A maker of small farm machines wants a battery-powered multirotor drone that sprays crops, to sell through farm dealers to growers and spray contractors. They treat terraces, wet paddies and small plots that no tractor can enter, and now walk them with a knapsack sprayer. One person brings the drone in a van, sets it up, fills it, flies, and changes batteries many times a day, all without tools. It gets splashed with pesticide and fertiliser, is hosed down, stands in the sun and lands on rough ground. Dealers repair it from stocked parts.

Customers already own the batteries: 6-cell packs of 22.2 V and 16 Ah, 76 × 191 × 65 mm, 1.95 kg each, with AS150U plugs. Two in series give 44.4 V. The spray heads that dealers stock bolt on by two M3 screws 28.4 mm apart.

| Need | Target or limit |
|---|---|
| Yearly volume | 400 |
| Liquid carried | 10 kg |
| Mass ready to fly, without liquid | 14.4 kg |
| Power in a loaded hover | 3.1 kW |
| Loaded hover time | 0.17 h |
| Spray output | at least 2 L/min |
| Swath | at least 3.5 m |
| Pressure in the spray line | 3.5 bar |
| Upward pull at any one rotor | 117 N |
| Hard landing | twice the loaded weight, on one side of the landing gear |
| Width in flight, over the rotors | 2,300 mm |
| Packed for the van | 1,050 × 1,050 × 600 mm |
| Works cost without batteries | €2,500 |

**Design reasoning**

## How many rotors lift ten litres

The target take-off mass is 14.4 + 10 = 24.4 kg. My piece-by-piece estimate is 17.1 kg empty, so I size for 27.1 kg, or 266 N. The table sets the rotors 40 mm apart in a ring 2,300 mm across, all with blades of one shape and an efficiency of 65%.

| Rotors | Largest diameter | Hover thrust each | Hover torque each | Result |
|---|---|---|---|---|
| 4 | 930 mm | 66 N | 2.9 N m | needs a motor twice as strong |
| 6 | 740 mm | 44 N | 1.5 N m | chosen, with smaller blades |
| 8 | 608 mm | 33 N | 0.9 N m | two more motors, controllers and folds to pay for |

Cutting the six rotors to 660 mm raises their speed and brings the torque down to 1.3 N m. A 62 × 15 mm stator gives just that continuously (25 A × 0.053 N m/A), with nothing in reserve. So the stators are 20 mm long, wound for the same speed: 1.3 × 20 / 15 = 1.7 N m, for 6 × (165 + 105) g / 3 = 0.5 kg more stator and magnet. The axes stand 702 mm from the centre and from each other, which leaves 42 mm between discs.

## Liquid on the centre line

The tank empties in flight. Beside the hub, 10 kg at 150 mm would shift the balance by 10 × 9.81 × 0.15 = 15 N m. So the tank hangs under the hub between four splayed legs, with the packs on its deck. They lift over a 16 mm lip and slide out forwards.

Four slots run down through the tank and act as baffles. A snout carries the filler 248 mm aft, past the canopy's edge at 217 mm.

## Folding around the spray rods

The nozzles hang 268 mm below the arms, on four of them. An arm that folds down at 418 mm from the centre would swing its rod in to 418 − 268 = 150 mm, and the tank's belt reaches 195 mm. The arms therefore fold sideways through 120°.

At 117 N the fold carries 117 × 0.284 = 33 N m. A pin alone would take this as a couple over a 10 mm tongue, 3.3 kN. Instead, a threaded sleeve draws the two end faces together. From the axis to the face's edge is 18.5 mm, so the sleeve must pull at least 33 / 0.0185 = 1.8 kN on an M39 × 1.5 thread. It is turned by hand, and an O-ring adds drag against shaking loose. That pull takes some 11 N m at a friction of 0.15, more than I can count on from a wet glove on a smooth sleeve, so it needs a lever, which must fold flat to pass the hose 36 − 6 − 21 = 9 mm below the sleeve, and a catch that holds it tight.

On the road, washer friction alone would hold the folded blades, and pin friction the folded arms. So red hook-and-loop straps must come in the box, though the model lacks them yet: six of 20 × 400 mm, each round an arm's tube and its two folded blades, and one of 20 × 3,000 mm round all six pods, some 2.7 m, which keeps the arms in. They come off before flight.

## From the rotor to the ground

The bending moment in the tubes is largest where the inner tube leaves its root: 117 N × 478 mm = 56 N m. A 30 × 1 mm tube has a section modulus of 639 mm³, which gives 88 MPa. At the fold's bolt hole it is 117 N × 324 mm / 639 mm³ = 59 MPa, and about three times that at the hole's edge. 7075-T6 yields near 500 MPa.

On landing, one skid takes 532 N and each of its legs 266 N. The foot stands 137 mm outside the leg's top, so the hub sees 36 N m. A 40 mm strip of the 1.5 mm lower plate would face 36,000 / 15 = 2,400 MPa. A box block over each leg ties the lower plate to the upper one, and turns the moment into about 0.9 kN along each plate.

Carbon hub plates would save about 0.5 kg. I choose aluminium for the cost aim and pay for it in mass.

## Drives

| Axis | Needed | Available |
|---|---|---|
| Rotor, loaded hover | 1.3 N m | 1.7 N m continuous |
| Rotor at 117 N | 117 / 44 × 1.3 = 3.5 N m | 4.2 N m at 80 A |
| Spray pump | 2.4 L/min × 3 bar = 12 W | 55 W at the shaft |
| Folds, sleeves, cap | by hand | – |

The motors drive directly, without a gearbox to seal. Two 10 × 22 × 6 bearings stand 24.5 mm apart. The lower one takes the thrust through a washer and screw under the shaft. Blades swing on 10 mm steel bushes, and spinning holds them straight.

## Pieces and how they are made

| Pieces | Material | Process |
|---|---|---|
| Hub plates | 7075-T6, 1.5 mm | laser cut |
| Arm tubes, legs | 7075-T6 | sawn, cross-drilled |
| Skids | 6061-T6 | sawn |
| Arm roots, leg blocks | 6061-T6 | extruded to a constant section, sawn, drilled |
| Knuckles, lock sleeves, leg sockets, motor bases and bells | 6061-T6 | turned, then milled or drilled where needed |
| Pod halves | A380 | die cast with 2° draft; 2,400 of each a year carry the die |
| Shafts, bushes | stainless 303 | turned |
| Blade seats and caps | 6061-T6 plate | laser cut |
| Blades, leg tees, rod heads | PA6-GF30 | injection moulded |
| Canopy | ASA, 1.5 mm | vacuum formed with 3° draft |
| Tank | HDPE, 2.5 mm | rotationally moulded; a blow mould costs too much over 400 a year |
| Filler neck, outlet boss | HDPE | turned, spin welded |
| Tray, canopy brackets | 5052-H32, 1.5 mm | laser cut, bent |
| Plug brackets | ASA | printed |

Motor kits, bearings, controllers, avionics, pump, flow meter, fittings and nozzles are bought.

## Leads and hoses

Each pack has its own plug on a front leg, and pulling either one cuts all power. A 150 A fuse sits in the link between the packs. One distribution board feeds six arm sockets, and two small ones for the pump and the power module. Power and signal run in a braid inside each arm and through a 16 mm way in the fold, beside the pin.

Liquid goes from the sump through the flow meter and pump to a fork on each side. From there 12 mm hose runs under the four spray arms, with its ties turned 10° to the outside of the fold so that it bends wide. The left fork's feed hose leaves a tee turned forward and passes in front of the pump, some 80 mm above the ground; under the pump it would hang at 15 mm and catch on stubble.

## Building and repairing it

1. Fit leg sockets, blocks and board to the lower plate.
2. Build each arm with its harness, set it on two dowels, screw it down and plug it in.
3. Close the hub with the upper plate; add the avionics.
4. Fit the legs and skids, then the tank with its tray and pump.
5. Plug each motor in over its open pod, then clamp the pod on its tube.
6. Add spray rods, hoses, propellers, canopy and packs.

A dealer reaches the avionics through six canopy screws, and a motor's speed controller through six pod screws. Arm tubes are bonded in, so dealers must stock whole arms, and lift the upper plate to change one.

## Check against the brief

| Target | Verdict |
|---|---|
| 400 a year | met; 400 tanks are under two a working day, and one rotational mould, the slowest tool, makes several |
| 10 kg of liquid | to be tested; the tank has room, since its filler shuts off near 11 litres by estimate, and a loaded hover takes 1.3 of the motors' continuous 1.7 N m |
| 14.4 kg empty | missed; estimate 17.1 kg, or 17.9 kg with leads and hoses. Carbon hub plates would win back only 0.5 of the 3.5 kg; can the buyer accept this mass and its hover power? |
| 3.1 kW in hover | missed; about 3.8 kW at 17.9 kg empty, and only the 14.4 kg target would bring it down to 3.1 kW |
| 0.17 h | missed with the usual reserve; 3.8 kW × 0.17 h = 646 of 710 Wh, and with the usual fifth left in the packs it is only 0.15 h. Over 2 kg must come off, or the buyer must say what reserve counts |
| 2 L/min | met; 4 tips × 0.6 = 2.4 L/min at 3 bar |
| 3.5 m swath | to be tested; 1.4 + 2 × tan 55° = 4.3 m from 1 m up, before downwash |
| 3.5 bar | to be tested at the joints; the rod head's wall sees about 1 MPa |
| 117 N at a rotor | to be tested; tube some 180 MPa at its bolt hole, but the fold relies on a hand-tight sleeve |
| Hard landing | to be tested; leg 130 MPa at its tank bolt, skid 186 MPa with the load at its tips |
| 2,300 mm in flight | met; 2,064 mm |
| Packed size | met; about 935 × 855 × 538 mm, within 1,050 × 1,050 × 600 mm |
| No tools in the field | missed as drawn; straps, plugs and cap work by hand, but each sleeve needs its lever to reach 1.8 kN |
| €2,500 | not costed; pieces, bought units, tools and assembly must be priced |
| Chemicals, hosing, sun | to be tested; the speed controllers are potted, but the hub is open below, and bearing seals and sun-stabilised plastics must be specified |
| Rough ground | to be tested; the pump clears flat ground by 54 mm |
| Customers' packs | to be tried; tray and sockets suit them, but their leads must reach the front legs |
| Dealers' spray heads | met; M3 holes 2 × 14.2 = 28.4 mm apart |

Weak spots:
- The arms have no fuses of their own. Each needs one at the board that passes 80 A peaks but blows before its lead burns and before the main fuse does; landing on five rotors must then be tested. The 150 A main fuse must also pass short peaks up to the 180 A limit.
- The nozzles stand 351, 702 and 351 mm apart, so evenness needs a spray test.
- The 17.1 kg counts the pieces but not the leads and hoses, some 0.8 kg more by their drawn lengths. At 17.9 kg empty the landing loads rise by 3%, and the hover takes about 3.6 × (27.9 / 27.1)^1.5 = 3.8 kW, or 646 of 710 Wh in 0.17 h.

Before release the fold locks and arm fuses must be put right, one fold loaded to 117 N, a landing tried on five rotors and the drone weighed. The model doesn't have these changes yet: it still shows smooth sleeves without levers or catches, and it lacks the arm fuses and the road straps.

design.py (build123d, millimetres) builds the pieces and their assembly, and ends with product, the parts list, where each made piece names the folder of its shop programs. Its other words: bodies: what moves as one, the first standing still; joins: how the copies of a body hold; joints: a tree, each at 0 in the pose drawn; stops: copies that meet at the end of a range; couples: gears, screws, belts and cables; cables: drawn only; order: each copy with the way it comes from, and how far; show: about six seconds of the product at work; carries: the load of its use; yearly: how many are made in a year; spec: the ratings, loads, sizes and flows of such a product; drives: what moves each axis; tools: tool points with their payload; balances: it walks, flies, swims or balances; tolerances: datums, sizes and fits that matter, by piece. Part 1 of 4:

FILE: design.py
"""Six-rotor crop sprayer of the 10 litre class. The nose, with the radar, points to -y; arms 1 and 4 lie along x."""
from functools import cache
from math import cos, radians, sin, sqrt, tan

from build123d import *


# Layout
ARMS, ARM_STEP = 6, 60
ROTOR_R, ARM_Z = 702, 458
SPRAY_ARMS = (0, 3, 4, 5)  # the two side arms and the two front ones
BLADE_POSE = 25
TUBE_D, TUBE_WALL = 30, 1
SOCKET_D, SOCKET_OUT, SHOULDER_D = 30.2, 33.5, 28.2  # takes standard 30 mm tube, which stops on the shoulder and is bonded with epoxy
CRUSH_D, CRUSH_BORE, CRUSH_HOLE = 6, 4.2, 6.1  # the arms' cross bolts are tightened on these sleeves, not on the tube
DOWEL_D, DOWEL_L, DOWEL_HOLE = 3, 8, 3.1
CLEAR = {3: 3.4, 4: 4.5, 5: 5.5, 6: 6.6}  # holes for screws
PITCH = {3: 0.5, 4: 0.7, 5: 0.8, 6: 1}
BREAK = 0.5  # lead-in chamfers and broken edges
SHUT_OFF = 4  # the lean of a face where a tube's seat runs out, and the mould's halves shut on each other
BLOCK, ON_FLOOR = 600, (Align.CENTER, Align.CENTER, Align.MIN)  # what faceted forms are cut from

# Hub
HUB_T, PLATE_T = 1.5, 2.5
HUB_H, PLATE_CORNER, PLATE_FLAT, HUB_OPENING = 40, 226, 207, 150
PLATE_BREAK = 0.3  # on the lower plate's rim, which fingers reach under the canopy
HUB_WINDOW_R, HUB_WINDOW_D, HUB_WINDOWS = 126, 76, (0, 60, 120, 240, 300)
HUB_FLOOR, HUB_ROOF = ARM_Z - HUB_H / 2, ARM_Z + HUB_H / 2
HUB_UNDER, HUB_OVER = HUB_FLOOR - HUB_T, HUB_ROOF + HUB_T
POST_FLATS, POST_D, POST_R, POST_TAP = 6, 7, 195, 9
ROOT_R, ROOT_L, ROOT_SHOULDER, ROOT_FLANGE = 199, 50, 3, 5
ROOT_QUARTER = [(SOCKET_OUT / 2, 6), (10.5, HUB_H / 2 - ROOT_FLANGE), (19, HUB_H / 2 - ROOT_FLANGE), (19, HUB_H / 2), (10, HUB_H / 2), (7, 17.5)]  # from the bolt's flat up
ROOT_HOLES, ROOT_DOWELS = [(x, y) for x in (19, -19) for y in (15, -15)], [(11, 15), (-11, -15)]
GROMMETS, GROMMET_D, GROMMET_BORE = [(146, 32), (0, -130)], 22, 17
VOLTS = 44.4  # twelve lithium cells
BOARD_FLAT, BOARD_T, BOARD_LIFT, BOARD_HOLE = 62, 2, 5, 3.2
BOARD_POSTS = [(x, y) for x in (45, -45) for y in (26, -26)]
BOARD_TOP = HUB_FLOOR + BOARD_LIFT + BOARD_T
XT90_R, XT30_AT, MAIN_PADS, MAIN_HOLE = 42, [(0, 29), (0, -29)], [(20, 11), (20, -11)], 4.8
XT90_PINS, XT90_HOLE, XT30_PINS, XT30_HOLE = 10.9, 3.8, 5, 2.7  # the pins of XT90 and XT30 sockets
TERMINAL_D, TERMINAL_H, EYELET_T, EYELET_L, EYELET_RISE = 9, 10, 1.5, 19, 6  # M5 terminals for the battery's leads, which end in ring lugs
SENSOR_AT, SENSOR, SENSOR_HOLE, SENSOR_H = (98, 24), (12, 22, 35), 12, 24
SHELF, SHELF_Z = (104, 80), BOARD_TOP + HUB_H
CONTROLLER, POWER_MODULE, RECEIVER, PAD_T = (48, 72, 18), (36, 52, 14), (52, 42, 14), 2
SIGNAL_PLUG, SIGNAL_DEPTH, PORT_H = (7.5, 4, 6), 4, 8
# The flight controller's keyed sockets: the way each faces, and its place along that side
PORTS = {"motor 1": (0, 0), "motor 2": (90, -16), "motor 3": (90, 16), "motor 4": (180, 0), "motor 5": (270, -16), "motor 6": (270, 16), "pump": (0, 28), "flow meter": (0, 19),
         "current sensor": (0, 10), "antenna": (90, 0), "receiver": (180, -10), "power module": (270, -8), "lamp": (270, 0), "radar": (270, 8)}
POWER_MODULE_AT, RECEIVER_AT, ANTENNA_AT, LAMP_AT = (0, -125), (-128, 0), (0, 150), (0, -178)
ANTENNA_D, ANTENNA_FOOT, ANTENNA_H = 60, 23, 39  # its foot lifts the compass into the canopy's ridge, clear of the power leads
AERIALS, AERIAL_L = [(40, 175), (-40, 175)], 80  # the receiver's whips hang under the metal hub, in sight of the pilot
FUSE, FUSE_AT, FUSE_SCREWS = (68, 22, 20), (40, -90), 20  # under the hub, in the link between the packs
CLIPS, CLIP_DROP, MAIN_LEAD = [(-60, -98), (-60, -84), (70, -58)], 7, 6.5  # hold the 8 AWG leads under the hub

# Canopy, from its skirt up
CANOPY_Z, CANOPY_WALL, CANOPY_DRAFT, CANOPY_BLEND = 429, 1.5, 3, 5
CANOPY_CORNER, CANOPY_FLAT, DECK_H, RIDGE_H = 236, 217, 74, 93
LONG_RIDGE = [(0, 68, 45), (90, 200, 190)]  # the way a flank faces, its distance at the deck and at the top
CROSS_RIDGE = [(90, 90, 65)]
NOTCH_W, CANOPY_SCREW_H = 35, 61
BRACKET_T, BRACKET_W, BRACKET_HEEL, BRACKET_TIP, CLINCH_HOLE = 1.5, 40, 212, 5.5, 4.2
RADAR, RADAR_H, RADAR_SCREWS = (66, 66, 20), 35, 40

# Fold, measured along the arm from its pin. The sleeve is a union nut: its flange pulls on the outer knuckle's land and its thread on the inner one's,
# so that the end faces are drawn together and the sleeve, not the pin, carries the bending.
FOLD_R, FOLD_ANGLE = 418, 120
PIN_Y, PIN_D, PIN_L = 11, 6, 20  # a heavy coiled spring pin, which presses outward in fork and tongue alike
LUG_R, TONGUE_T, SLOT_W, LUG_ROOM, REBATE_Y, TONGUE_LEAD, TONGUE_ARC = 5.5, 10, 10.2, 8.5, 1, 0.4, 140
LAND_D, LAND_L, WEB_L, SOCKET_L = 37, 14, 13, 34
CABLE_BORE, CABLE_Y, LINER_BORE, LINER_L = 16, -3, 13.5, 4.5  # the leads bend round the pin at 14 mm, between two nylon liners
INNER_L, INNER_BOLT, OUTER_L, OUTER_BOLT = 54, -40, 76, 67
SLEEVE_THREAD, SLEEVE_PITCH, THREAD_END = 39, 1.5, 24  # M39 x 1.5
SLEEVE_D, SLEEVE_L, SLEEVE_BORE, SLEEVE_THREAD_L, SLEEVE_NECK = 42, 45, 37.4, 12, SOCKET_OUT + 0.1
SLEEVE_RING, GROOVE_D, GROOVE_W = (33, 1.8), 36.4, 2.4  # an O-ring in the flange, squeezed 19% on the smooth socket, keeps the sleeve from shaking loose
SLEEVE_TRAVEL = OUTER_BOLT - 4.1 - (SLEEVE_L - THREAD_END)  # back to the bolt's nut
SLACK_R, SLACK_BOW = 124, 35  # each arm's leads lie in a bow in the hub, which gives the 29 mm that folding draws
INNER_TUBE = (ROOT_R - ROOT_L / 2 + ROOT_SHOULDER, FOLD_R - INNER_L + SOCKET_L)

# Drive pod, measured from the rotor's axis on the arm's
POD_D, POD_TOP, POD_BOTTOM, POD_WALL, POD_DRAFT = 76, 18, 19, 2, 2
NOSE_X, NOSE_W, NOSE_TOP, WINDOW = 52, 38, 5, (27, 12)
TAIL_X, TAIL_W, TAIL_T, TUBE_END, THROAT_D = -82, 50, 5, -39, 22
CLAMP_X, CLAMP_GAP = -41, 0.15  # behind this the halves stand apart, and squeeze the tube
PEG_X, PEG_D, PEG_HOLE = -64, 3.9, 4  # a peg in the top half keeps the motor upright on the tube
TAIL_SCREWS = [(x, y) for x in (-75, -52) for y in (20.8, -20.8)]
NOSE_SCREWS = [(42.5, y) for y in (14, -14)]
NOZZLE_SCREWS = [(0, y) for y in (14.2, -14.2)]
BOSS_D, ESC_H = 7, 11
DRAINS, DRAIN_D = [(x, y) for x in (22, -22) for y in (20, -20)], 3  # in the floor
BULLET_D, BULLET_PIN, BULLET_L, BULLET_DEPTH = 6.5, 5, 10, 6  # insulated 5 mm bullet plugs
SUPPLY_X, SUPPLY_Y, SUPPLY_Z = -20, (7, 0, -7.5), -2.7  # the controller's sockets for plus, minus and signal
PHASE_SOCKET_X, PHASE_SOCKET_Y, PHASE_Z = -4, (-12, -19, -26), 6
LENS, LENS_FLANGE, LENS_X, LENS_WALL = (26.4, 11.6, 10), (29, 15, 2.5), 46.8, 1.5
OUTER_TUBE = (FOLD_R + OUTER_L - SOCKET_L, ROTOR_R + TUBE_END)

# Motor, from the pod's roof up
MOTOR_D, FOOT_T, FOOT_RIM, FOOT_CIRCLE, PILOT_D = 74, 4, 2.5, 40, 25
PHASE_X, PHASE_D, PHASE_LEAD, PHASE_R, PHASE_TURN, SEAL_SQUEEZE = -24, 13, 4, 2.9, 50, 0.45  # a rubber plug in the foot seals round three 12 AWG leads
STATOR_D, STATOR_H, STATOR_Z, STATOR_BORE, SLOTS, END_TURNS = 62, 20, 8.5, 28, 24, 2.5
STATOR_TOP = STATOR_Z + STATOR_H
SHAFT_D, BEARING_D, BEARING_W, RING_D = 10, 22, 6, 13.5  # 6900 bearings
JOURNAL_D, JOURNAL_BAND, HOUSING_D = 10.005, (-0.005, 0.005), 22.02  # fits k5, opened to what turning holds, and H7; the lower bearing takes the thrust, and is bonded, since warm aluminium lets go of a press fit
PRELOAD_T = 1  # the upper bearing floats on a wave spring, which takes up the tolerances and preloads both
BEARING_Z = (-POD_WALL, STATOR_TOP - BEARING_W)
YOKE_Z, YOKE_BORE, MAGNETS, MAGNET_BORE = 5, 69, 28, 63
BELL_LIP, BELL_Z, BELL_RIM, BELL_TOP, BELL_PAD_D, BELL_BORE = 29.5, 32, 35, 37, 36, 65
VENTS, VENT_D, VENT_R = 6, 7, 26
HEAD_D, HEAD_H, SHAFT_PRESS, SHAFT_TAP, RETAINER_T = 14, 2, 10.04, 10, 2.5
SHAFT_RECESS = 1  # the shaft ends inside the lower bearing, so that the retainer clamps inner rings, spacers and bell against the shaft's head
SHAFT_END = BEARING_Z[0] + SHAFT_RECESS

# Propeller
PROPELLER_D, PIVOT_R = 660, 24
SEAT_T, SEAT_W, SEAT_D, SEAT_SCREW_R, SINK_D, BLADE_CAP_T = 6, 20, 36, 13, 6.8, 3
# The eye carries 2.3 kN at full thrust, in a tall hub on a wide root. Lift presses the hub on the upper washer; the wave spring lies under the lower one
BUSH_D, BUSH_BORE, BLADE_EYE, EYE_D, EYE_H, BLADE_T, BLADE_ROOT_R, WASHER_D, WASHER_T, WAVE_T = 10, 5.1, 10.2, 17, 10, 3.8, 18, 18, 1, 1
BUSH_L = WAVE_T + 2 * WASHER_T + EYE_H
SEAT_TOP = BELL_TOP + SEAT_T
BLADE_Z = SEAT_TOP + WAVE_T + WASHER_T + EYE_H / 2
BLADE_L, BLADE_EDGE, CAMBER = PROPELLER_D / 2 - PIVOT_R, 1, 0.035
# From the pivot: distance, leading edge, trailing edge, thickness, pitch angle, how much of the flat root is left
BLADE_ROWS = [(12, BLADE_ROOT_R, -BLADE_ROOT_R, BLADE_T, 0, 1), (26, 17.5, -19.5, 4, 4, 0.7), (44, 17.5, -24, 4.2, 13, 0.25),
              (66, 17.5, -29, 4.3, 18, 0), (92, 18, -31, 4.2, 17, 0), (130, 17, -29, 3.9, 13, 0), (180, 15, -24, 3.3, 10, 0),
              (230, 12, -19, 2.7, 8, 0), (275, 9, -14, 2.1, 7, 0), (BLADE_L, 5, -10, 1.6, 6, 0)]
BLADE_SWING = (-126, 132)  # until the blade meets its fellow's root

# Landing gear; a leg is measured down its axis from the lower plate
LEG_D, LEG_WALL, LEG_SPLAY, LEG_Y = 20, 1.2, 18, 79
SKID_X, SKID_L, SKID_WALL, FOAM_D, FOAM_BORE, FOAM_L, PLUG_L = 272, 578, 1, 32, 19.4, 188, 6
SKID_Z = FOAM_D / 2
LEG_SPAN = (HUB_UNDER - SKID_Z) / cos(radians(LEG_SPLAY))
LEG_TOP_X = SKID_X - LEG_SPAN * sin(radians(LEG_SPLAY))
LEG_START, LEG_L, LEG_BOLT, TANK_BOLT, PLUG_BRACKET_AT = 8, 423, 32, 167, 63
FLANGE_D, FLANGE_H, LEG_SOCKET_D, LEG_SOCKET_L, LEG_BORE, LEG_FLATS = 42, 12, 26, 46, 20.1, 24
LEG_SCREWS, LEG_TAP, LEG_DOWELS, DOWEL_SEAT = [(x, y) for x in (9, -9) for y in (14, -14)], 7.5, [(0, 16.5), (0, -16.5)], 4
# A length of box section over each socket ties the two plates together, so that both take the leg's side load
BOX_L, BOX_W, BOX_WALL, BOX_FLOOR, BOX_RIB, BOX_SCREWS, DRIVER_HOLE = 30, 40, 1.5, 2.5, (8, 6), [(9, 0), (-9, 0)], 8
TEE_WALL, TEE_HALF, TEE_H, TEE_WEB, TEE_GAP = 3, 21, 46, 4, 0.4
TEE_SCREW, TEE_BOSS, TEE_BOSS_H, TEE_PILOT = (17, 18), 6.4, 9.5, 2.3  # each half's screw bites in the other's boss
TEE_BOLT, TEE_PAD, TEE_PAD_H = 34, 8, 13.3  # a bolt through both halves and the leg
SADDLE_D, SADDLE_OUT = 16, 13
LEAD_TIES_AT, LEAD_TIE_Y, LEAD_BUNDLE = (70, 135), -16.5, 9  # the pump's and the flow meter's leads, on the right rear leg
PLUG_BRACKET_H, PLUG_Y, AS150, EAR_Y, EAR_W, EAR_SLIT = 16, 23, (28, 13, 24), -17, 11, 2  # takes an AS150U socket
PLUG_POLES, PLUG_TURNS = 16, (0, -50)  # the left pack's plug stands outboard of its leg

# Tank, from the foot of its belt. The rated 10 litres stand 46 high, and at 11 the liquid shuts the filler off from the air over it.
TANK_Z, TANK_WALL, TANK_BLEND, TANK_GAP = 172, 2.5, 10, 18
BELT_H, TANK_DECK, SHOULDER_H, SUMP, HOPPER_SLOPE = 23, 90, 126, -76, 28
TANK_SIDE = SKID_X - (TANK_Z + BELT_H - SKID_Z) * tan(radians(LEG_SPLAY)) - TANK_GAP / cos(radians(LEG_SPLAY))
# Walls of the right half: the way each faces, its distance at the belt, its lean above
TANK_WALLS = [(-90, 172, 14), (-55, 211, 16), (0, TANK_SIDE, LEG_SPLAY), (55, 204, 18), (90, 186, 10)]
CHANNEL = (192, 228)  # the battery's channel, at the deck and at the shoulders
PUMP_PAD_Y, PUMP_PAD_W, PUMP_PAD_FOOT = -154, 132, -66
# Four slots run down through the tank; their walls are the baffles, which part the liquid in four. Middle, length, way
BAFFLES, BAFFLE_W, BAFFLE_DRAFT, BAFFLE_BLEND = [((78, -6), 96, 0), ((-78, -6), 96, 0), ((0, -74), 76, 90), ((0, 82), 80, 90)], 6, 2, 6
SNOUT_Y, SNOUT_FROM, SNOUT_W, SNOUT_LEAN, KEEL_SLOPE = 304, 140, 120, 20, 12  # carries the filler out at the tail, past the canopy
NECK_Y, NECK_D, NECK_H, NECK_BORE, NECK_PITCH = 248, 80, 28, 60, 3  # M80 x 3
NECK_FLANGE, NECK_FLANGE_T, NECK_HOLE, NECK_ROOT_D, NECK_RELIEF = 90, 4, 70, 76, 5  # spin-welded into the snout
OUTLET_Y, OUTLET_D, OUTLET_FLANGE, OUTLET_H = 10, 20, 34, 10
# Heat-set inserts: knurl, length. They sit in blind pockets of the closed wall, since the shop's rotational mould holds no inserts
INSERT, INSERT_BITE, POCKET_UNDER = {4: (6.3, 8.1), 6: (8.7, 12.7)}, 0.5, 1.5
POCKET_BLEND, POCKET_ROOT = 3.2, 1.1  # the melt rounds the pockets' ends and gathers at their roots
SPARE_INSERTS, SPARE_Z = (-66, -42, 42, 66), 74  # for an accessory, high on the front wall
CAP_D, CAP_SKIRT, CAP_ROOF, CAP_H, GASKET, GASKET_SQUEEZE = 87, 18, 21, 24, (66, 80.5, 2), 0.35
VENT_THREAD, VENT_PITCH, VENT_BOSS = 12, 1.5, 20
TRAY_W, TRAY_T, TRAY_Y, TRAY_LIFT, TRAY_SCREWS = 174, 1.5, -56, 4, [(x, y) for x in (81, -81) for y in (-80, 80)]
TRAY_HOLE, TRAY_WASHER = 7, (4.3, 12, 1.6)  # wide holes under thick DIN 7349 washers: the tank's shrinkage moves its inserts by up to 2.6 over their diagonal
TRAY_WINDOWS, TRAY_WINDOW = (76, 60), (50, 42, 8)  # two rows of three, under the mat
STOP_X, STOP_W, STOP_H, STOP_CORNER, STOP_PAD_H = 38, 30, 16, 4, 12  # a padded lip at each end of each pack
TRAY_Z = TANK_Z + TANK_DECK + TRAY_LIFT
PACK, MAT_T, STRAP_W, STRAP_T, STRAP_Y = (76, 191, 65), 5, 20, 1.5, (-58, 48)
MAT = (2 * PACK[0] - 6, PACK[1] - 2, 8)
PACK_Z = TRAY_Z + TRAY_T + MAT_T

# Spray line
PUMP_X, PUMP_Y, PUMP_PORT_Z, PUMP_PORT = 14, -197, 88, 34
PUMP_LEADS, PUMP_LEAD_Z = [(55, 5), (25, 2.5)], 19  # supply and speed signal: where each leaves, and its size
PUMP_FOOT_T = 4.5
PUMP_HOLE, PUMP_WASHER = CLEAR[5], (4.3, 9, 0.8)  # a foot with M5 holes, on M4 screws and ISO 7089 washers, takes up the 1.4 that these inserts stray
PUMP_SCREWS = [(PUMP_X + x, z) for x in (34, -34) for z in (124, 142)]
HOSE_D, TAIL_HOSE_D, HOSE_DROP, TIE_R, REDUCER_R = 12, 8, 36, (350, 510), 585
HOSE_SWING = 10  # the ties hold the hose toward the outside of the fold, which leaves it a bend of R38 when folded; it slides 4 in them on the way
FORK_AT = (188, -172, 152)
G14, G18 = (13.16, 1.337, 11.8, 11), (9.73, 0.907, 8.8, 7)  # pipe threads G1/4 and G1/8: diameter, pitch, tap drill, a fitting's stud
HEAD_L, HEAD_FLANGE, ROD_HEAD_D, PORT_Z, PORT_X = 97, (39, 27, 3.5), 21.5, -59, -10.5
HEAD_DRAFT, HEAD_WALL, HEAD_WEB_Z, PORT_FLAT_W, PORT_FLAT_Z = 0.6, 3, -49, 14, -68  # the web shuts the wet end off
ROD_D, ROD_WALL, ROD_L, ROD_IN_HEAD, ROD_IN_NOZZLE = 14, 2, 118, 28, 12  # ends M14 x 1
ROD_GASKET, ROD_GASKET_ROOM = (8, 13.8, 2.5), 2  # between the rod's end and the nozzle body, squeezed 20%
NOZZLE_Z = -(HEAD_L + ROD_L - ROD_IN_HEAD - ROD_IN_NOZZLE)


def half_section(points):
    """The section of a round piece: (radius, height) about z."""
    with BuildSketch(Plane.XZ) as sketch:
        Polygon(*points, align=None)
    return sketch.sketch


def arm_section(points):
    """The section of a round piece that lies along the arm: (radius, distance) about x."""
    with BuildSketch() as sketch:
        Polygon(*[(x, r) for r, x in points], align=None)
    return sketch.sketch


def rod(d, start, way, length, mode=Mode.ADD):
    """A round boss from start along way."""
    add(Solid.make_cylinder(d / 2, length, Plane(start, z_dir=way)), mode=mode)


def bore(d, start, way, length):
    rod(d, start, way, length, Mode.SUBTRACT)


def tapped(d, start, way, depth, pitch=None):
    """A blind thread, with the drill's hole three pitches deeper and its point."""
    pitch = pitch or PITCH[d]
    r, end = (d - pitch) / 2, depth + 3 * pitch
    section = half_section([(0, 0), (d / 2, 0), (d / 2, depth), (r, depth), (r, end), (0, end + 0.6 * r)])
    add(Solid.revolve(section.face(), 360, Axis.Z).moved(Plane(start, z_dir=way).location), mode=Mode.SUBTRACT)


def polar(r, angle):
    return r * cos(radians(angle)), r * sin(radians(angle))


def turned_by(point, angle):
    return tuple(Vector(*point).rotate(Axis.Z, angle))[:2]


def hub_outline(corner, flat):
    """A hexagon whose corners, at the arms, are cut off."""
    with BuildSketch() as sketch:
        RegularPolygon(flat, ARMS, major_radius=False)
        RegularPolygon(corner, ARMS, major_radius=False, rotation=ARM_STEP / 2, mode=Mode.INTERSECT)
    return sketch.sketch


# ---- Hub

RIM_POSTS, LEG_TOPS = [(0, POST_R), (0, -POST_R)], [(side * LEG_TOP_X, y) for side in (1, -1) for y in (-LEG_Y, LEG_Y)]
ROOT_SCREWS, ROOT_PINS = ([turned_by((ROOT_R + x, y), k * ARM_STEP) for k in range(ARMS) for x, y in spots] for spots in (ROOT_HOLES, ROOT_DOWELS))
SOCKET_SCREWS, SOCKET_PINS, ROOF_SCREWS = ([(x0 + x, y0 + y) for x0, y0 in LEG_TOPS for x, y in spots] for spots in (LEG_SCREWS, LEG_DOWELS, BOX_SCREWS))
FUSE_HOLES = [(FUSE_AT[0] + side * FUSE_SCREWS, FUSE_AT[1]) for side in (1, -1)]
XT90_HOLES = [turned_by((XT90_R, side * XT90_PINS / 2), k * ARM_STEP) for k in range(ARMS) for side in (-1, 1)]
XT30_HOLES = [(x + side * XT30_PINS / 2, y) for x, y in XT30_AT for side in (-1, 1)]


def plate_outline():
    with BuildSketch() as sketch:
        add(hub_outline(PLATE_CORNER, PLATE_FLAT))
        fillet(sketch.vertices(), 6)
    return sketch.sketch


def make_lower_plate():
    with BuildPart() as plate:
        extrude(plate_outline(), HUB_T)
        chamfer(plate.faces().filter_by(Plane.XY).edges(), PLATE_BREAK)
        for spots, d in ((ROOT_SCREWS + RIM_POSTS + BOARD_POSTS + FUSE_HOLES, CLEAR[3]), (SOCKET_SCREWS, CLEAR[4]), (ROOT_PINS + SOCKET_PINS, DOWEL_HOLE),
                         (GROMMETS, GROMMET_D), (AERIALS, CLEAR[6])):
            with Locations(*spots):
                Hole(d / 2)
    return plate.part


def make_upper_plate():
    with BuildPart() as plate:
        extrude(plate_outline(), HUB_T)
        Hole(HUB_OPENING / 2)
        with Locations(*[polar(HUB_WINDOW_R, angle) for angle in HUB_WINDOWS]):
            Hole(HUB_WINDOW_D / 2)
        for spots, d in ((ROOT_SCREWS + RIM_POSTS, CLEAR[3]), (ROOF_SCREWS, CLEAR[4])):
            with Locations(*spots):
                Hole(d / 2)
    return plate.part


def make_controller_plate():
    with BuildPart() as plate:
        with BuildSketch():
            RectangleRounded(*SHELF, 12)
        extrude(amount=PLATE_T)
        with Locations(*BOARD_POSTS):
            Hole(CLEAR[3] / 2)
    return plate.part


def make_power_board():
    with BuildPart() as board:
        with BuildSketch():
            RegularPolygon(BOARD_FLAT, ARMS, major_radius=False, rotation=ARM_STEP / 2)
        extrude(amount=BOARD_T)
        for spots, d in ((BOARD_POSTS, BOARD_HOLE), (MAIN_PADS, MAIN_HOLE), (XT90_HOLES, XT90_HOLE), (XT30_HOLES, XT30_HOLE)):
            with Locations(*spots):
                Hole(d / 2)
    return board.part


def make_post():
    with BuildPart() as post:
        with BuildSketch():
            RegularPolygon(POST_FLATS / 2, 6, major_radius=False)
        extrude(amount=HUB_H)
        tapped(3, (0, 0, 0), (0, 0, 1), POST_TAP)
        tapped(3, (0, 0, HUB_H), (0, 0, -1), POST_TAP)
    return post.part


def root_outline():
    half = [(y, -z) for y, z in reversed(ROOT_QUARTER)] + ROOT_QUARTER
    return half + [(-y, z) for y, z in reversed(half)]


def make_arm_root():
    with BuildPart() as root:
        with BuildSketch(Plane.YZ):
            Polygon(*root_outline(), align=None)
        extrude(amount=ROOT_L / 2, both=True)
        r, step, end = SOCKET_D / 2, SHOULDER_D / 2, ROOT_L / 2
        seat = [(step, -end), (step, ROOT_SHOULDER - end), (r, ROOT_SHOULDER - end), (r, end - BREAK), (r + BREAK, end)]
        revolve(arm_section([(0, -end), *seat, (0, end)]), Axis.X, mode=Mode.SUBTRACT)
        bore(CRUSH_HOLE, (0, -HUB_H, 0), (0, 1, 0), 2 * HUB_H)
        for x, y in ROOT_HOLES:
            for up in (1, -1):
                bore(3, (x, y, up * HUB_H / 2), (0, 0, -up), ROOT_FLANGE)
        for x, y in ROOT_DOWELS:
            bore(DOWEL_D, (x, y, -HUB_H / 2), (0, 0, 1), ROOT_FLANGE)
    return root.part


def box_outline():
    """The leg block's section, outside and inside; the rib under its roof takes the upper plate's screws."""
    side, rib, roof = BOX_W / 2 - BOX_WALL, BOX_RIB[0] / 2, HUB_H - BOX_WALL
    half = [(side, BOX_FLOOR), (side, roof), (rib, roof), (rib, HUB_H - BOX_RIB[1])]
    return [(BOX_W / 2, 0), (BOX_W / 2, HUB_H), (-BOX_W / 2, HUB_H), (-BOX_W / 2, 0)], half + [(-y, z) for y, z in reversed(half)]


def make_leg_block():
    outside, inside = box_outline()
    with BuildPart() as box:
        with BuildSketch(Plane.YZ):
            Polygon(*outside, align=None)
            Polygon(*inside, align=None, mode=Mode.SUBTRACT)
        extrude(amount=BOX_L / 2, both=True)
        for spots, d in ((LEG_SCREWS, CLEAR[4]), (LEG_DOWELS, DOWEL_HOLE)):
            for spot in spots:
                bore(d, (*spot, 0), (0, 0, 1), BOX_FLOOR)
        for spots, d, deep in ((LEG_SCREWS, DRIVER_HOLE, BOX_WALL), (BOX_SCREWS, 4, BOX_RIB[1])):
            for spot in spots:
                bore(d, (*spot, HUB_H), (0, 0, -1), deep)
    return box.part


# ---- Canopy

def canopy_plane(reach, height):
    """The canopy's leaning wall at that distance along x from its middle; the plane's z points out."""
    lean = radians(CANOPY_DRAFT)
    return Plane((reach - height * tan(lean), 0, height), x_dir=(0, 1, 0), z_dir=(cos(lean), 0, sin(lean)))


CANOPY_SCREW = canopy_plane(CANOPY_CORNER, CANOPY_SCREW_H)
RADAR_SEAT = Rot(0, 0, -90) * canopy_plane(CANOPY_FLAT, RADAR_H).location


def ridge(flanks):
    with BuildPart() as piece:
        with Locations((0, 0, DECK_H)):
            Box(BLOCK, BLOCK, RIDGE_H - DECK_H, align=ON_FLOOR)
        for facing, foot, crown in flanks:
            for way in (facing, facing + 180):
                split(bisect_by=Plane((*polar(foot, way), DECK_H), z_dir=(*polar(RIDGE_H - DECK_H, way), foot - crown)), keep=Keep.BOTTOM)
    return piece.part


@cache
def canopy_form():
    """The outside of the canopy, solid."""
    with BuildPart() as top:
        Box(BLOCK, BLOCK, DECK_H, align=ON_FLOOR)
        add(ridge(LONG_RIDGE))
        add(ridge(CROSS_RIDGE))
    with BuildPart() as form:
        extrude(hub_outline(CANOPY_CORNER, CANOPY_FLAT), RIDGE_H + 10, taper=CANOPY_DRAFT)
        add(top.part, mode=Mode.INTERSECT)
        fillet(form.edges().filter_by(lambda e: e.center().Z > 1), CANOPY_BLEND)
    return form.part


@cache
def canopy_shell():
    with BuildPart() as shell:
        add(canopy_form())
        offset(amount=-CANOPY_WALL, openings=shell.faces().sort_by(Axis.Z)[0])
    return shell.part


def make_canopy():
    with BuildPart() as canopy:
        add(canopy_shell())
        for k in range(ARMS):
            turn = Rot(0, 0, k * ARM_STEP)
            with BuildSketch(Plane(turn * Plane.YZ.offset(CANOPY_CORNER - 10).location)):
                SlotCenterToCenter(2 * (ARM_Z - CANOPY_Z), NOTCH_W, rotation=90)
            extrude(amount=20, mode=Mode.SUBTRACT)
            with Locations(turn * CANOPY_SCREW.location):
                Hole(CLEAR[3] / 2, 5)
        with Locations(RADAR_SEAT), GridLocations(RADAR_SCREWS, 0, 2, 1):
            Hole(CLEAR[4] / 2, 5)
    return canopy.part


# The bracket's origin is on the upper plate, on the hub's axis; it leans as the canopy's wall does.
BRACKET_FACE = Plane(Pos(0, 0, CANOPY_Z - HUB_OVER) * CANOPY_SCREW.offset(-CANOPY_WALL).location)
BRACKET_SCREWS = ROOT_SCREWS[:2]


def make_canopy_bracket():
    up, out = BRACKET_FACE.y_dir, BRACKET_FACE.z_dir
    tip = BRACKET_FACE.origin + up * BRACKET_TIP
    inner_tip = tip - out * BRACKET_T
    corner, inner_corner = tip - up * (tip.Z / up.Z), inner_tip - up * ((inner_tip.Z - BRACKET_T) / up.Z)
    with BuildPart() as bracket:
        with BuildSketch(Plane.XZ) as side:
            Polygon((BRACKET_HEEL, 0), *[(p.X, p.Z) for p in (corner, tip, inner_tip, inner_corner)], (BRACKET_HEEL, BRACKET_T), align=None)
            for p, r in ((corner, 2 * BRACKET_T), (inner_corner, BRACKET_T)):
                fillet(side.vertices().sort_by_distance((p.X, p.Z))[0], r)
        extrude(amount=BRACKET_W / 2, both=True)
        with Locations(*BRACKET_SCREWS):
            Hole(CLEAR[3] / 2, 2 * BRACKET_T)
        with Locations(BRACKET_FACE):
            Hole(CLINCH_HOLE / 2, 2 * BRACKET_T)
    return bracket.part


# ---- Arms

def tube(d, wall, length, holes=()):
    """Along x from 0, with cross holes (distance, diameter, way)."""
    with BuildPart() as piece:
        with BuildSketch(Plane.YZ):
            Circle(d / 2)
            Circle(d / 2 - wall, mode=Mode.SUBTRACT)
        extrude(amount=length)
        for x, hole, way in holes:
            bore(hole, Vector(x, 0, 0) - Vector(way) * d, way, 2 * d)
    return piece.part


INNER_TUBE_HOLES = [(ROOT_R - INNER_TUBE[0], CRUSH_HOLE, (0, 1, 0)), (FOLD_R + INNER_BOLT - INNER_TUBE[0], CRUSH_HOLE, (0, 0, 1))]
OUTER_TUBE_HOLES = [(FOLD_R + OUTER_BOLT - OUTER_TUBE[0], CRUSH_HOLE, (0, 0, 1))]
PEG_AT = ROTOR_R + PEG_X - OUTER_TUBE[0]
LEG_HOLES = [(LEG_BOLT - LEG_START, CLEAR[4], (0, 1, 0)), (TANK_BOLT - LEG_START, CLEAR[6], (0, 0, 1)), (LEG_SPAN - TEE_BOLT - LEG_START, CLEAR[3], (0, 0, 1))]


def make_inner_tube():
    return tube(TUBE_D, TUBE_WALL, INNER_TUBE[1] - INNER_TUBE[0], INNER_TUBE_HOLES)


def make_outer_tube():
    with BuildPart() as piece:
        add(tube(TUBE_D, TUBE_WALL, OUTER_TUBE[1] - OUTER_TUBE[0], OUTER_TUBE_HOLES))
        bore(PEG_HOLE, (PEG_AT, 0, 0), (0, 0, 1), TUBE_D)
    return piece.part


CRUSH_END = [(CRUSH_D / 2 - 0.3, 0), (CRUSH_D / 2, 0.3)]


def make_crush_sleeve():
    with BuildPart() as sleeve:
        revolve(half_section([(CRUSH_BORE / 2, 0), *CRUSH_END, (CRUSH_D / 2, SOCKET_OUT), (CRUSH_BORE / 2, SOCKET_OUT)]))
    return sleeve.part


def socket_profile(length):
    """A knuckle's bore, from the tube's end: socket, shoulder, and on down to the web."""
    r, floor = SOCKET_D / 2, length - SOCKET_L
    return [(r + BREAK, length), (r, length - BREAK), (r, floor), (SHOULDER_D / 2, floor), (SHOULDER_D / 2, WEB_L)]


def socket_end(length):
    """The 20 degree lead-in over which the sleeve's O-ring goes on."""
    return [(SOCKET_OUT / 2, length - 1.5), (SOCKET_OUT / 2 - 0.55, length)]


# Both knuckles are drawn with the joint at 0 and the tube toward +x; the inner one is turned over when it is fitted.
LAND = [(LAND_D / 2, -LUG_R), (LAND_D / 2, LAND_L)]
INNER_OUTSIDE = [*LAND, (SLEEVE_THREAD / 2, LAND_L + 1), (SLEEVE_THREAD / 2, THREAD_END), (SOCKET_OUT / 2, THREAD_END + 2), *socket_end(INNER_L)]
OUTER_OUTSIDE = [*LAND, (SOCKET_OUT / 2, LAND_L), *socket_end(OUTER_L)]


def knuckle_end():
    """The joint from above: the end face, the lug round the pin, and the mitre that is the folded stop."""
    pin, far = Vector(0, PIN_Y), SLEEVE_THREAD / 2 + 2
    mitre = Vector(*polar(1, 90 - FOLD_ANGLE / 2))
    foot = LUG_R * sqrt(3)  # where a blend of the lug's own radius ends
    with BuildLine() as line:
        Line((0, -far), (0, PIN_Y - foot))
        first = JernArc((0, PIN_Y - foot), (0, 1), LUG_R, 60)
        lug = JernArc(first @ 1, first % 1, LUG_R, -(FOLD_ANGLE / 2 + 120))
        last = JernArc(lug @ 1, lug % 1, LUG_R, 60)
        Line(last @ 1, pin + mitre * ((far - PIN_Y) / mitre.Y))
    return line.wire()


def knuckle(outside, length, bolt, lug_top):
    """What both knuckles share."""
    end, big = knuckle_end(), SLEEVE_THREAD
    with BuildPart() as piece:
        revolve(arm_section([*outside, *socket_profile(length), (0, WEB_L), (0, -LUG_R)]), Axis.X)
        bore(CABLE_BORE, (-LUG_R, CABLE_Y, 0), (1, 0, 0), LUG_R + WEB_L)
        with BuildSketch():
            with BuildLine():
                add(end)
                a, b = sorted((end @ 0, end @ 1), key=lambda p: p.Y)
                Polyline(b, (-big, b.Y), (-big, a.Y), a)
            make_face()
        extrude(amount=big, both=True, mode=Mode.SUBTRACT)
        for up in (1, -1):
            with BuildSketch(Plane.XY.offset(up * lug_top)), Locations((LUG_ROOM - big / 2, REBATE_Y + big / 2)):
                RectangleRounded(big, big, LUG_R)
            extrude(amount=up * big, mode=Mode.SUBTRACT)
            with Locations((0, PIN_Y, up * (lug_top - BREAK / 2))):
                Cone(PIN_D / 2, PIN_D / 2 + BREAK, BREAK, rotation=(90 - 90 * up, 0, 0), mode=Mode.SUBTRACT)
        bore(CRUSH_HOLE, (bolt, 0, -big), (0, 0, 1), 2 * big)
        bore(PIN_D, (0, PIN_Y, -big), (0, 0, 1), 2 * big)
    return piece.part


def make_inner_knuckle():
    with BuildPart() as fork:
        add(knuckle(INNER_OUTSIDE, INNER_L, -INNER_BOLT, PIN_L / 2))
        Box(2 * LUG_ROOM, 2 * SLEEVE_THREAD, SLOT_W, mode=Mode.SUBTRACT)
    return fork.part


def make_outer_knuckle():
    with BuildPart() as tongue:
        add(knuckle(OUTER_OUTSIDE, OUTER_L, OUTER_BOLT, TONGUE_T / 2))
        for up in (1, -1):  # the tongue's lead-in, round the tip that enters the fork
            top = up * TONGUE_T / 2
            with BuildSketch(Plane.YZ), Locations((PIN_Y, 0)):
                Polygon((LUG_R - TONGUE_LEAD, top), (LUG_R + TONGUE_LEAD, top), (LUG_R + TONGUE_LEAD, top - 2 * up * TONGUE_LEAD), align=None)
            revolve(axis=Axis((0, PIN_Y, 0), (0, 0, 1)), revolution_arc=TONGUE_ARC, mode=Mode.SUBTRACT)
    return tongue.part


FLANGE_FROM = THREAD_END + LAND_L
GROOVE_FROM = (FLANGE_FROM + SLEEVE_L - GROOVE_W) / 2
SLEEVE_OUTSIDE = [(SLEEVE_D / 2 - BREAK, 0), (SLEEVE_D / 2, BREAK), (SLEEVE_D / 2, SLEEVE_L - 4), (SLEEVE_D / 2 - 1.7, SLEEVE_L)]
SLEEVE_FLANGE = [(SLEEVE_BORE / 2, FLANGE_FROM), (SLEEVE_NECK / 2 + BREAK, FLANGE_FROM), (SLEEVE_NECK / 2, FLANGE_FROM + BREAK)]


def make_lock_sleeve():
    thread = [(SLEEVE_THREAD / 2, 0), (SLEEVE_THREAD / 2, SLEEVE_THREAD_L), (SLEEVE_BORE / 2, SLEEVE_THREAD_L)]
    groove = [(SLEEVE_NECK / 2, GROOVE_FROM), (GROOVE_D / 2, GROOVE_FROM), (GROOVE_D / 2, GROOVE_FROM + GROOVE_W), (SLEEVE_NECK / 2, GROOVE_FROM + GROOVE_W)]
    with BuildPart() as sleeve:
        revolve(arm_section([*thread, *SLEEVE_FLANGE, *groove, (SLEEVE_NECK / 2, SLEEVE_L), *reversed(SLEEVE_OUTSIDE)]), Axis.X)
    return sleeve.part


# ---- Drive pods. Each half is drawn open side down, on the parting plane.

def pod_body(height, nose, wall=0.0):
    """Drum and lamp nose; with a wall, the room inside them."""
    with BuildPart() as drum:
        with BuildSketch():
            Circle(POD_D / 2 - wall)
        extrude(amount=height - wall, taper=POD_DRAFT)
        fillet(drum.edges().sort_by(Axis.Z)[-1], 3.5 - wall)
    with BuildPart() as body:
        with BuildSketch(), Locations(((NOSE_X - wall) / 2, 0)):
            RectangleRounded(NOSE_X - wall, NOSE_W - 2 * wall, 4.5 - wall)
        extrude(amount=nose - wall, taper=POD_DRAFT)
        fillet(body.edges().group_by(Axis.Z)[-1], 0.8 if wall else 1.5)
        add(drum.part)
    return body.part


@cache
def pod_skin(height, nose):
    """A half from outside, solid: the body, and the tail that grips the tube."""
    with BuildPart() as barrel:
        revolve(arm_section([(0, TAIL_X - 1), (TUBE_D / 2 + POD_WALL, TAIL_X - 1), (TUBE_D / 2 + POD_WALL, -20), (0, -20)]), Axis.X, 180)
        split(bisect_by=Plane((TAIL_X + 1, 0, 0), z_dir=(1, 0, -tan(radians(SHUT_OFF)))))
    with BuildPart() as skin:
        with BuildSketch() as flange:
            Polygon((TAIL_X, TAIL_W / 2), (TAIL_X, -TAIL_W / 2), (-20, -TAIL_W / 2 - 3), (-20, TAIL_W / 2 + 3), align=None)
            fillet(flange.vertices().group_by(Axis.X)[0], 3)
        extrude(amount=TAIL_T, taper=POD_DRAFT)
        add(barrel.part)
        add(pod_body(height, nose))
    return skin.part


def pod_casting(height, nose, bosses):
    with BuildPart() as room:
        add(pod_body(height, nose, POD_WALL))
        for spot, foot, top in bosses:
            with BuildSketch(Plane.XY.offset(foot)), Locations(spot):
                Circle(BOSS_D / 2)
            extrude(amount=top - foot, taper=-POD_DRAFT, mode=Mode.SUBTRACT)
    with BuildPart() as half:
        add(pod_skin(height, nose))
        add(room.part, mode=Mode.SUBTRACT)
        r, throat = TUBE_D / 2, THROAT_D / 2
        revolve(arm_section([(0, TAIL_X - 2), (r, TAIL_X - 2), (r, TUBE_END), (throat, TUBE_END + 1), (throat, -25), (0, -25)]), Axis.X, mode=Mode.SUBTRACT)
        with Locations((CLAMP_X, 0, 0)):
            Box(POD_D, POD_D, 2 * CLAMP_GAP, align=(Align.MAX, Align.CENTER, Align.CENTER), mode=Mode.SUBTRACT)
    return half.part


@cache
def pod_top_casting():
    with BuildPart() as half:
        add(pod_casting(POD_TOP, NOSE_TOP, [(spot, 0, NOSE_TOP) for spot in NOSE_SCREWS]))
        with BuildSketch(Plane.XY.offset(TUBE_D / 2 + 0.2)), Locations((PEG_X, 0)):
            Circle(PEG_D / 2)
        extrude(amount=-2, taper=POD_DRAFT)
    return half.part


@cache
def pod_bottom_casting():
    bosses = [(spot, 0, POD_BOTTOM) for spot in NOSE_SCREWS] + [(spot, POD_BOTTOM - ESC_H, POD_BOTTOM) for spot in NOZZLE_SCREWS]
    with BuildPart() as half:
        add(pod_casting(POD_BOTTOM, POD_BOTTOM - 1, bosses))
        with BuildSketch(Plane.YZ.offset(NOSE_X - 4)), Locations((0, WINDOW[1] / 2)):
            Trapezoid(*WINDOW, 90 - POD_DRAFT)
        extrude(amount=5, mode=Mode.SUBTRACT)
    return half.part


FOOT_SCREWS = [polar(FOOT_CIRCLE / 2, 45 + 90 * k) for k in range(4)]
NOSE_TAP = 8


def make_pod_top():
    with BuildPart() as top:
        add(pod_top_casting())
        for spots, d in ((TAIL_SCREWS + NOSE_SCREWS, CLEAR[3]), (FOOT_SCREWS, CLEAR[4]), ([(0, 0)], PILOT_D), ([(PHASE_X, 0)], PHASE_D + 1)):
            with Locations(*spots):
                Hole(d / 2)
    return top.part


def make_pod_bottom():
    with BuildPart() as bottom:
        add(pod_bottom_casting())
        with Locations(*TAIL_SCREWS, *NOZZLE_SCREWS):
            Hole(3 / 2)
        with Locations(*DRAINS):
            Hole(DRAIN_D / 2)
        for spot in NOSE_SCREWS:
            tapped(3, (*spot, 0), (0, 0, 1), NOSE_TAP)
    return bottom.part


def lens_skin():
    with BuildPart() as skin:
        with BuildSketch():
            RectangleRounded(*LENS_FLANGE[:2], 1)
        extrude(amount=LENS_FLANGE[2], taper=1)
        with BuildSketch(Plane.XY.offset(LENS_FLANGE[2])):
            RectangleRounded(*LENS[:2], 3)
        extrude(amount=LENS[2], taper=2)
        fillet(skin.edges().group_by(Axis.Z)[-1], 2)
    return skin.part


def make_lamp_lens():
    with BuildPart() as lens:
        add(lens_skin())
        with BuildSketch():
            RectangleRounded(LENS[0] - 2 * LENS_WALL, LENS[1] - 2 * LENS_WALL, 1.5)
        extrude(amount=LENS[2] + LENS_FLANGE[2] - LENS_WALL, taper=2, mode=Mode.SUBTRACT)
        fillet(lens.edges(Select.LAST).group_by(Axis.Z)[-1], 0.7)
    return lens.part


# ---- Motors; base, bell and shaft at their height over the pod's roof, the rings from 0

TOWER_R, SHOULDER_R, STEP_R, HEAD_R = STATOR_BORE / 2 - 0.02, STATOR_BORE / 2 + 1.5, BEARING_D / 2 - 1.25, HEAD_D / 2 - 0.03
PRELOAD_Z = BEARING_Z[1] - PRELOAD_T
BASE_TOWER = [(TOWER_R - BREAK, STATOR_TOP), (TOWER_R, STATOR_TOP - BREAK), (TOWER_R, STATOR_Z), (SHOULDER_R, STATOR_Z),
              (SHOULDER_R, FOOT_T), (MAGNET_BORE / 2, FOOT_T), (MOTOR_D / 2 - BREAK, FOOT_RIM), (MOTOR_D / 2, FOOT_RIM - BREAK), (MOTOR_D / 2, BREAK)]
BASE_PILOT = [(PILOT_D / 2 - 0.35, -POD_WALL), (PILOT_D / 2 - 0.05, -POD_WALL + 0.3), (PILOT_D / 2 - 0.05, 0), (MOTOR_D / 2 - BREAK, 0), (MOTOR_D / 2, BREAK)]
UPPER_SEAT = [(BEARING_D / 2 + 0.3, STATOR_TOP), (HOUSING_D / 2, STATOR_TOP - 0.3), (HOUSING_D / 2, PRELOAD_Z), (STEP_R, PRELOAD_Z)]
LOWER_SEAT = [(BEARING_D / 2 + 0.3, -POD_WALL), (HOUSING_D / 2, -POD_WALL + 0.3), (HOUSING_D / 2, BEARING_W - POD_WALL), (STEP_R, BEARING_W - POD_WALL)]
BELL_UNDER = [(YOKE_BORE / 2 - 0.35, BELL_LIP), (YOKE_BORE / 2 - 0.03, BELL_LIP + 0.3), (YOKE_BORE / 2 - 0.03, BELL_Z), (MOTOR_D / 2, BELL_Z)]
BELL_OVER = [(BELL_PAD_D / 2, BELL_TOP), (BELL_PAD_D / 2 + 2, BELL_RIM), (MOTOR_D / 2 - 1.5, BELL_RIM), (MOTOR_D / 2, BELL_RIM - 1.5), (MOTOR_D / 2, BELL_Z)]
SHAFT_OUTSIDE = [(SHAFT_D / 2 - BREAK, SHAFT_END), (JOURNAL_D / 2, SHAFT_END + BREAK), (JOURNAL_D / 2, BELL_Z - 0.3), (SHAFT_PRESS / 2, BELL_Z),
                 (SHAFT_PRESS / 2, BELL_TOP), (HEAD_R, BELL_TOP), (HEAD_R, BELL_TOP + HEAD_H - BREAK), (HEAD_R - BREAK, BELL_TOP + HEAD_H)]
BELL_MOUTH = [(SHAFT_D / 2 + BREAK, BELL_TOP), (SHAFT_D / 2, BELL_TOP - BREAK)]
SEAT_SCREWS = [polar(SEAT_SCREW_R, 45 + 90 * k) for k in range(4)]
VENT_HOLES = [polar(VENT_R, (k + 0.5) * 360 / VENTS) for k in range(VENTS)]
PIVOTS = [(PIVOT_R, 0), (-PIVOT_R, 0)]


def make_motor_base():
    with BuildPart() as base:
        revolve(half_section([*BASE_TOWER, *reversed(BASE_PILOT[:-1]), *LOWER_SEAT, *reversed(UPPER_SEAT)]))
        with Locations(*FOOT_SCREWS):
            Hole(4 / 2)
        with Locations((PHASE_X, 0)):
            Hole(PHASE_D / 2)
    return base.part


def make_motor_bell():
    with BuildPart() as bell:
        inside = [*BELL_MOUTH, (SHAFT_D / 2, BELL_Z), (BELL_BORE / 2, BELL_Z), (BELL_BORE / 2, BELL_LIP)]
        revolve(half_section([*BELL_UNDER, *reversed(BELL_OVER[:-1]), *inside]))
        with Locations(*SEAT_SCREWS):
            Hole(3 / 2, 2 * BELL_TOP)
        with Locations(*VENT_HOLES):
            Hole(VENT_D / 2, 2 * BELL_TOP)
    return bell.part

def make_motor_shaft():
    with BuildPart() as shaft:
        revolve(half_section([(0, SHAFT_END), *SHAFT_OUTSIDE, (0, BELL_TOP + HEAD_H)]))
        tapped(4, (0, 0, SHAFT_END), (0, 0, 1), SHAFT_TAP)
    return shaft.part


def ring(inside, outside, height):
    with BuildPart() as piece:
        with BuildSketch():
            Circle(outside / 2)
            Circle(inside / 2, mode=Mode.SUBTRACT)
        extrude(amount=height)
    return piece.part


SPACER_BORE, SPACER_L, BEARING_GAP = SHAFT_D + 0.1, BELL_Z - STATOR_TOP, BEARING_Z[1] - BEARING_Z[0] - BEARING_W


def make_shaft_spacer():
    return ring(SPACER_BORE, RING_D, SPACER_L)


def make_bearing_spacer():
    return ring(SPACER_BORE, RING_D, BEARING_GAP)


def make_shaft_retainer():
    return ring(CLEAR[4], RING_D, RETAINER_T)


# ---- Propellers

def make_pivot_bush():
    return ring(BUSH_BORE, BUSH_D, BUSH_L)


def make_blade_seat():
    with BuildPart() as seat:
        with BuildSketch() as outline:
            SlotCenterToCenter(2 * PIVOT_R, SEAT_W)
            Circle(SEAT_D / 2)
            fillet(outline.vertices().filter_by(lambda v: 1 < abs(v.X) < SEAT_D / 2 - 1), 5)
        extrude(amount=SEAT_T)
        with Locations(Rot(180, 0, 0)):
            CounterSinkHole(HEAD_D / 2, HEAD_D / 2 + BREAK, counter_sink_angle=90)
        with Locations(*PIVOTS):
            Hole(5 / 2)
        with Locations(*[(*spot, SEAT_T) for spot in SEAT_SCREWS]):
            CounterSinkHole(CLEAR[3] / 2, SINK_D / 2, counter_sink_angle=90)
    return seat.part


def make_blade_cap():
    with BuildPart() as cap:
        with BuildSketch():
            SlotCenterToCenter(2 * PIVOT_R, SEAT_W)
            SlotOverall(26, 8, mode=Mode.SUBTRACT)
        extrude(amount=BLADE_CAP_T)
        with Locations(*PIVOTS):
            Hole(CLEAR[5] / 2)
    return cap.part


def blade_section(x, lead, trail, thick, angle, flat, hand):
    """A cambered aerofoil with a small land at each edge; hand is 1 for a blade that turns anticlockwise."""
    upper, lower = [], []
    for k in range(9):
        u = (1 - cos(radians(22.5 * k))) / 2
        y = lead + (trail - lead) * u
        middle = y * tan(radians(angle)) + (1 - flat) * CAMBER * (lead - trail) * 4 * u * (1 - u)
        half = (BLADE_EDGE + (thick - BLADE_EDGE) * (flat + (1 - flat) * 2.6 * sqrt(u) * (1 - u))) / 2
        upper.append((x, hand * y, middle + half))
        lower.append((x, hand * y, middle - half))
    steps = list(range(9))
    return Face(Wire([Edge.make_spline(upper, parameters=steps), Edge.make_line(upper[-1], lower[-1]),
                      Edge.make_spline(lower[::-1], parameters=steps), Edge.make_line(lower[0], upper[0])]))


@cache
def blade_form(hand):
    with BuildPart() as blade:
        loft([blade_section(*row, hand) for row in BLADE_ROWS])
        with BuildSketch():
            Circle(BLADE_ROOT_R)
            split(bisect_by=Plane.YZ, keep=Keep.BOTTOM)
            Rectangle(BLADE_ROWS[0][0], 2 * BLADE_ROOT_R, align=(Align.MIN, Align.CENTER))
        extrude(amount=BLADE_T / 2, both=True)
        with BuildSketch():
            Circle(EYE_D / 2)
        extrude(amount=EYE_H / 2, both=True, taper=1)
        fillet(blade.edges().filter_by(GeomType.CIRCLE).filter_by(lambda edge: edge.radius < EYE_D / 2 and abs(edge.center().Z) < EYE_H / 4), 1)
    return blade.part


def blade(hand):
    with BuildPart() as piece:
        add(blade_form(hand))
        Hole(BLADE_EYE / 2, EYE_H)
    return piece.part


def make_blade_ccw():
    return blade(1)


def make_blade_cw():
    return blade(-1)


# ---- Landing gear

SOCKET_TOP = FLANGE_D / 2 * tan(radians(LEG_SPLAY)) + 0.5
SOCKET_OUTSIDE = [(LEG_SOCKET_D / 2 - 1, -LEG_SOCKET_L), (LEG_SOCKET_D / 2, 1 - LEG_SOCKET_L), (LEG_SOCKET_D / 2, -FLANGE_H),
                  (FLANGE_D / 2 - 1, -FLANGE_H), (FLANGE_D / 2, 1 - FLANGE_H), (FLANGE_D / 2, SOCKET_TOP)]
SOCKET_INSIDE = [(LEG_BORE / 2 + BREAK, -LEG_SOCKET_L), (LEG_BORE / 2, BREAK - LEG_SOCKET_L), (LEG_BORE / 2, -LEG_START), (LEG_D / 2 - 2, -LEG_START)]
SOCKET_FACE = Plane(Rot(0, LEG_SPLAY, 0))
LEG_FLAT_TOP = 6 - LEG_BOLT


def make_leg_socket():
    with BuildPart() as socket:
        revolve(half_section([*SOCKET_OUTSIDE, (LEG_D / 2 - 2, SOCKET_TOP), *reversed(SOCKET_INSIDE)]))
        split(bisect_by=SOCKET_FACE, keep=Keep.BOTTOM)
        for spot in LEG_SCREWS:
            tapped(4, SOCKET_FACE.from_local_coords((*spot, 0)), -SOCKET_FACE.z_dir, LEG_TAP)
        for spot in LEG_DOWELS:
            bore(DOWEL_D, SOCKET_FACE.from_local_coords((*spot, 0)), -SOCKET_FACE.z_dir, FLANGE_D)
        with Locations(*[(0, side * (LEG_FLATS + 4) / 2, -LEG_SOCKET_L) for side in (1, -1)]):
            Box(LEG_SOCKET_D, 4, LEG_SOCKET_L + LEG_FLAT_TOP, align=ON_FLOOR, mode=Mode.SUBTRACT)
        bore(CLEAR[4], (0, -LEG_D, -LEG_BOLT), (0, 1, 0), 2 * LEG_D)
    return socket.part


def make_leg():
    return tube(LEG_D, LEG_WALL, LEG_L, LEG_HOLES)


def make_skid():
    return tube(LEG_D, SKID_WALL, SKID_L)


def make_skid_foam():
    return tube(FOAM_D, (FOAM_D - FOAM_BORE) / 2, FOAM_L)


@cache
def tee_skin():
    """Half a tee, solid: the skid lies along x, the leg along y."""
    outer, (x, y) = LEG_D / 2 + TEE_WALL, TEE_SCREW
    with BuildPart() as limit:
        with BuildSketch(), Locations((0, TEE_H)):
            Rectangle(2 * TEE_HALF, 2 * TEE_H, align=(Align.CENTER, Align.MAX))
        extrude(amount=LEG_D, taper=SHUT_OFF)
    with BuildPart() as skin:
        rod(2 * outer, (-TEE_H, 0, 0), (1, 0, 0), 2 * TEE_H)
        rod(2 * outer - 0.4, (0, 0, 0), (0, 1, 0), TEE_H)
        with BuildSketch():
            Polygon((-x - 5, 0), (x + 5, 0), (x + 5, y + 3), (0, TEE_H), (-x - 5, y + 3), align=None)
        extrude(amount=TEE_WEB, taper=2)
        with BuildSketch(), Locations((-x, y)):
            Circle(TEE_BOSS / 2)
        extrude(amount=TEE_BOSS_H, taper=1)
        with BuildSketch(), Locations((0, TEE_BOLT)):
            Circle(TEE_PAD / 2)
        extrude(amount=TEE_PAD_H, taper=1)
        add(limit.part, mode=Mode.INTERSECT)
        split(bisect_by=Plane.XY.offset(TEE_GAP))
    return skin.part


def make_tee_half():
    with BuildPart() as half:
        add(tee_skin())
        bore(LEG_D, (-TEE_H, 0, 0), (1, 0, 0), 2 * TEE_H)
        bore(LEG_D, (0, 0, 0), (0, 1, 0), 2 * TEE_H)
        for side, d in ((1, CLEAR[3]), (-1, TEE_PILOT)):
            with Locations((side * TEE_SCREW[0], TEE_SCREW[1])):
                Hole(d / 2, LEG_D)
        with Locations((0, TEE_BOLT)):
            Hole(CLEAR[3] / 2, LEG_D)
    return half.part


def make_plug_bracket():
    with BuildPart() as bracket:
        with BuildSketch():
            Circle(LEG_D / 2 + 4)
            with Locations((0, PLUG_Y - 1.5)):
                RectangleRounded(AS150[0] + 6, AS150[1] + 9, 3)
            with Locations((0, EAR_Y + 1)):
                Rectangle(EAR_W, 12)
            Circle(LEG_D / 2, mode=Mode.SUBTRACT)
            with Locations((0, EAR_Y)):
                Rectangle(EAR_SLIT, LEG_D, mode=Mode.SUBTRACT)
            with Locations((0, PLUG_Y)):
                Rectangle(AS150[0] + 0.2, AS150[1] + 0.2, mode=Mode.SUBTRACT)
        extrude(amount=PLUG_BRACKET_H / 2, both=True)
        bore(CLEAR[3], (-EAR_W, EAR_Y, 0), (1, 0, 0), 2 * EAR_W)
    return bracket.part


# ---- Tank

def tank_wall(facing, reach, height, lean):
    """A wall's plane, which leans in by lean above that height (below it, if negative)."""
    return Plane((*polar(reach, facing), height), z_dir=(*polar(cos(radians(lean)), facing), sin(radians(lean))))


def snout_top(y):
    return BELT_H + (SNOUT_Y - y) * tan(radians(SNOUT_LEAN))


def baffle_cores():
    """What the upper half of the mould sinks through the tank."""
    with BuildPart() as cores:
        with BuildSketch(Plane.XY.offset(SUMP - 1)):
            for middle, length, turn in BAFFLES:
                with Locations(middle):
                    SlotCenterToCenter(length, BAFFLE_W, rotation=turn)
        extrude(amount=SHOULDER_H - SUMP + 2, taper=-BAFFLE_DRAFT)
    return cores.part


@cache
def tank_hull():
    """The outside of the tank without its slots, solid."""
    with BuildPart() as form:
        with Locations((0, 0, SUMP)):
            Box(BLOCK, BLOCK, SHOULDER_H - SUMP, align=ON_FLOOR)
        for facing, reach, lean in TANK_WALLS:
            for way in {facing, (180 - facing + 90) % 360 - 90}:
                for height, angle in ((0, 0), (BELT_H, lean), (0, HOPPER_SLOPE - 90)):
                    split(bisect_by=tank_wall(way, reach, height, angle), keep=Keep.BOTTOM)
        with BuildSketch(Plane.XZ):
            Polygon(*[(side * w / 2, z) for side, w, z in ((-1, CHANNEL[0], TANK_DECK), (1, CHANNEL[0], TANK_DECK), (1, CHANNEL[1], SHOULDER_H), (-1, CHANNEL[1], SHOULDER_H))], align=None)
        extrude(amount=BLOCK / 2, both=True, mode=Mode.SUBTRACT)
        with Locations((0, PUMP_PAD_Y, PUMP_PAD_FOOT)):
            Box(PUMP_PAD_W, -PUMP_PAD_Y, -PUMP_PAD_FOOT, align=(Align.CENTER, Align.MIN, Align.MIN))
        with BuildSketch(Plane.YZ):
            keel_from = SNOUT_FROM / 2
            Polygon((SNOUT_Y, 0), (SNOUT_Y, BELT_H), (SNOUT_FROM, snout_top(SNOUT_FROM)), (keel_from, 0), (keel_from, (keel_from - SNOUT_Y) * tan(radians(KEEL_SLOPE))), align=None)
        extrude(amount=SNOUT_W / 2, both=True)
        fillet(form.edges(), TANK_BLEND)
    return form.part


@cache
def tank_form():
    with BuildPart() as form:
        add(tank_hull())
        add(baffle_cores(), mode=Mode.SUBTRACT)
        fillet(form.edges(Select.LAST).filter_by(lambda edge: edge.bounding_box().size.Z < TANK_DECK), BAFFLE_BLEND)
    return form.part
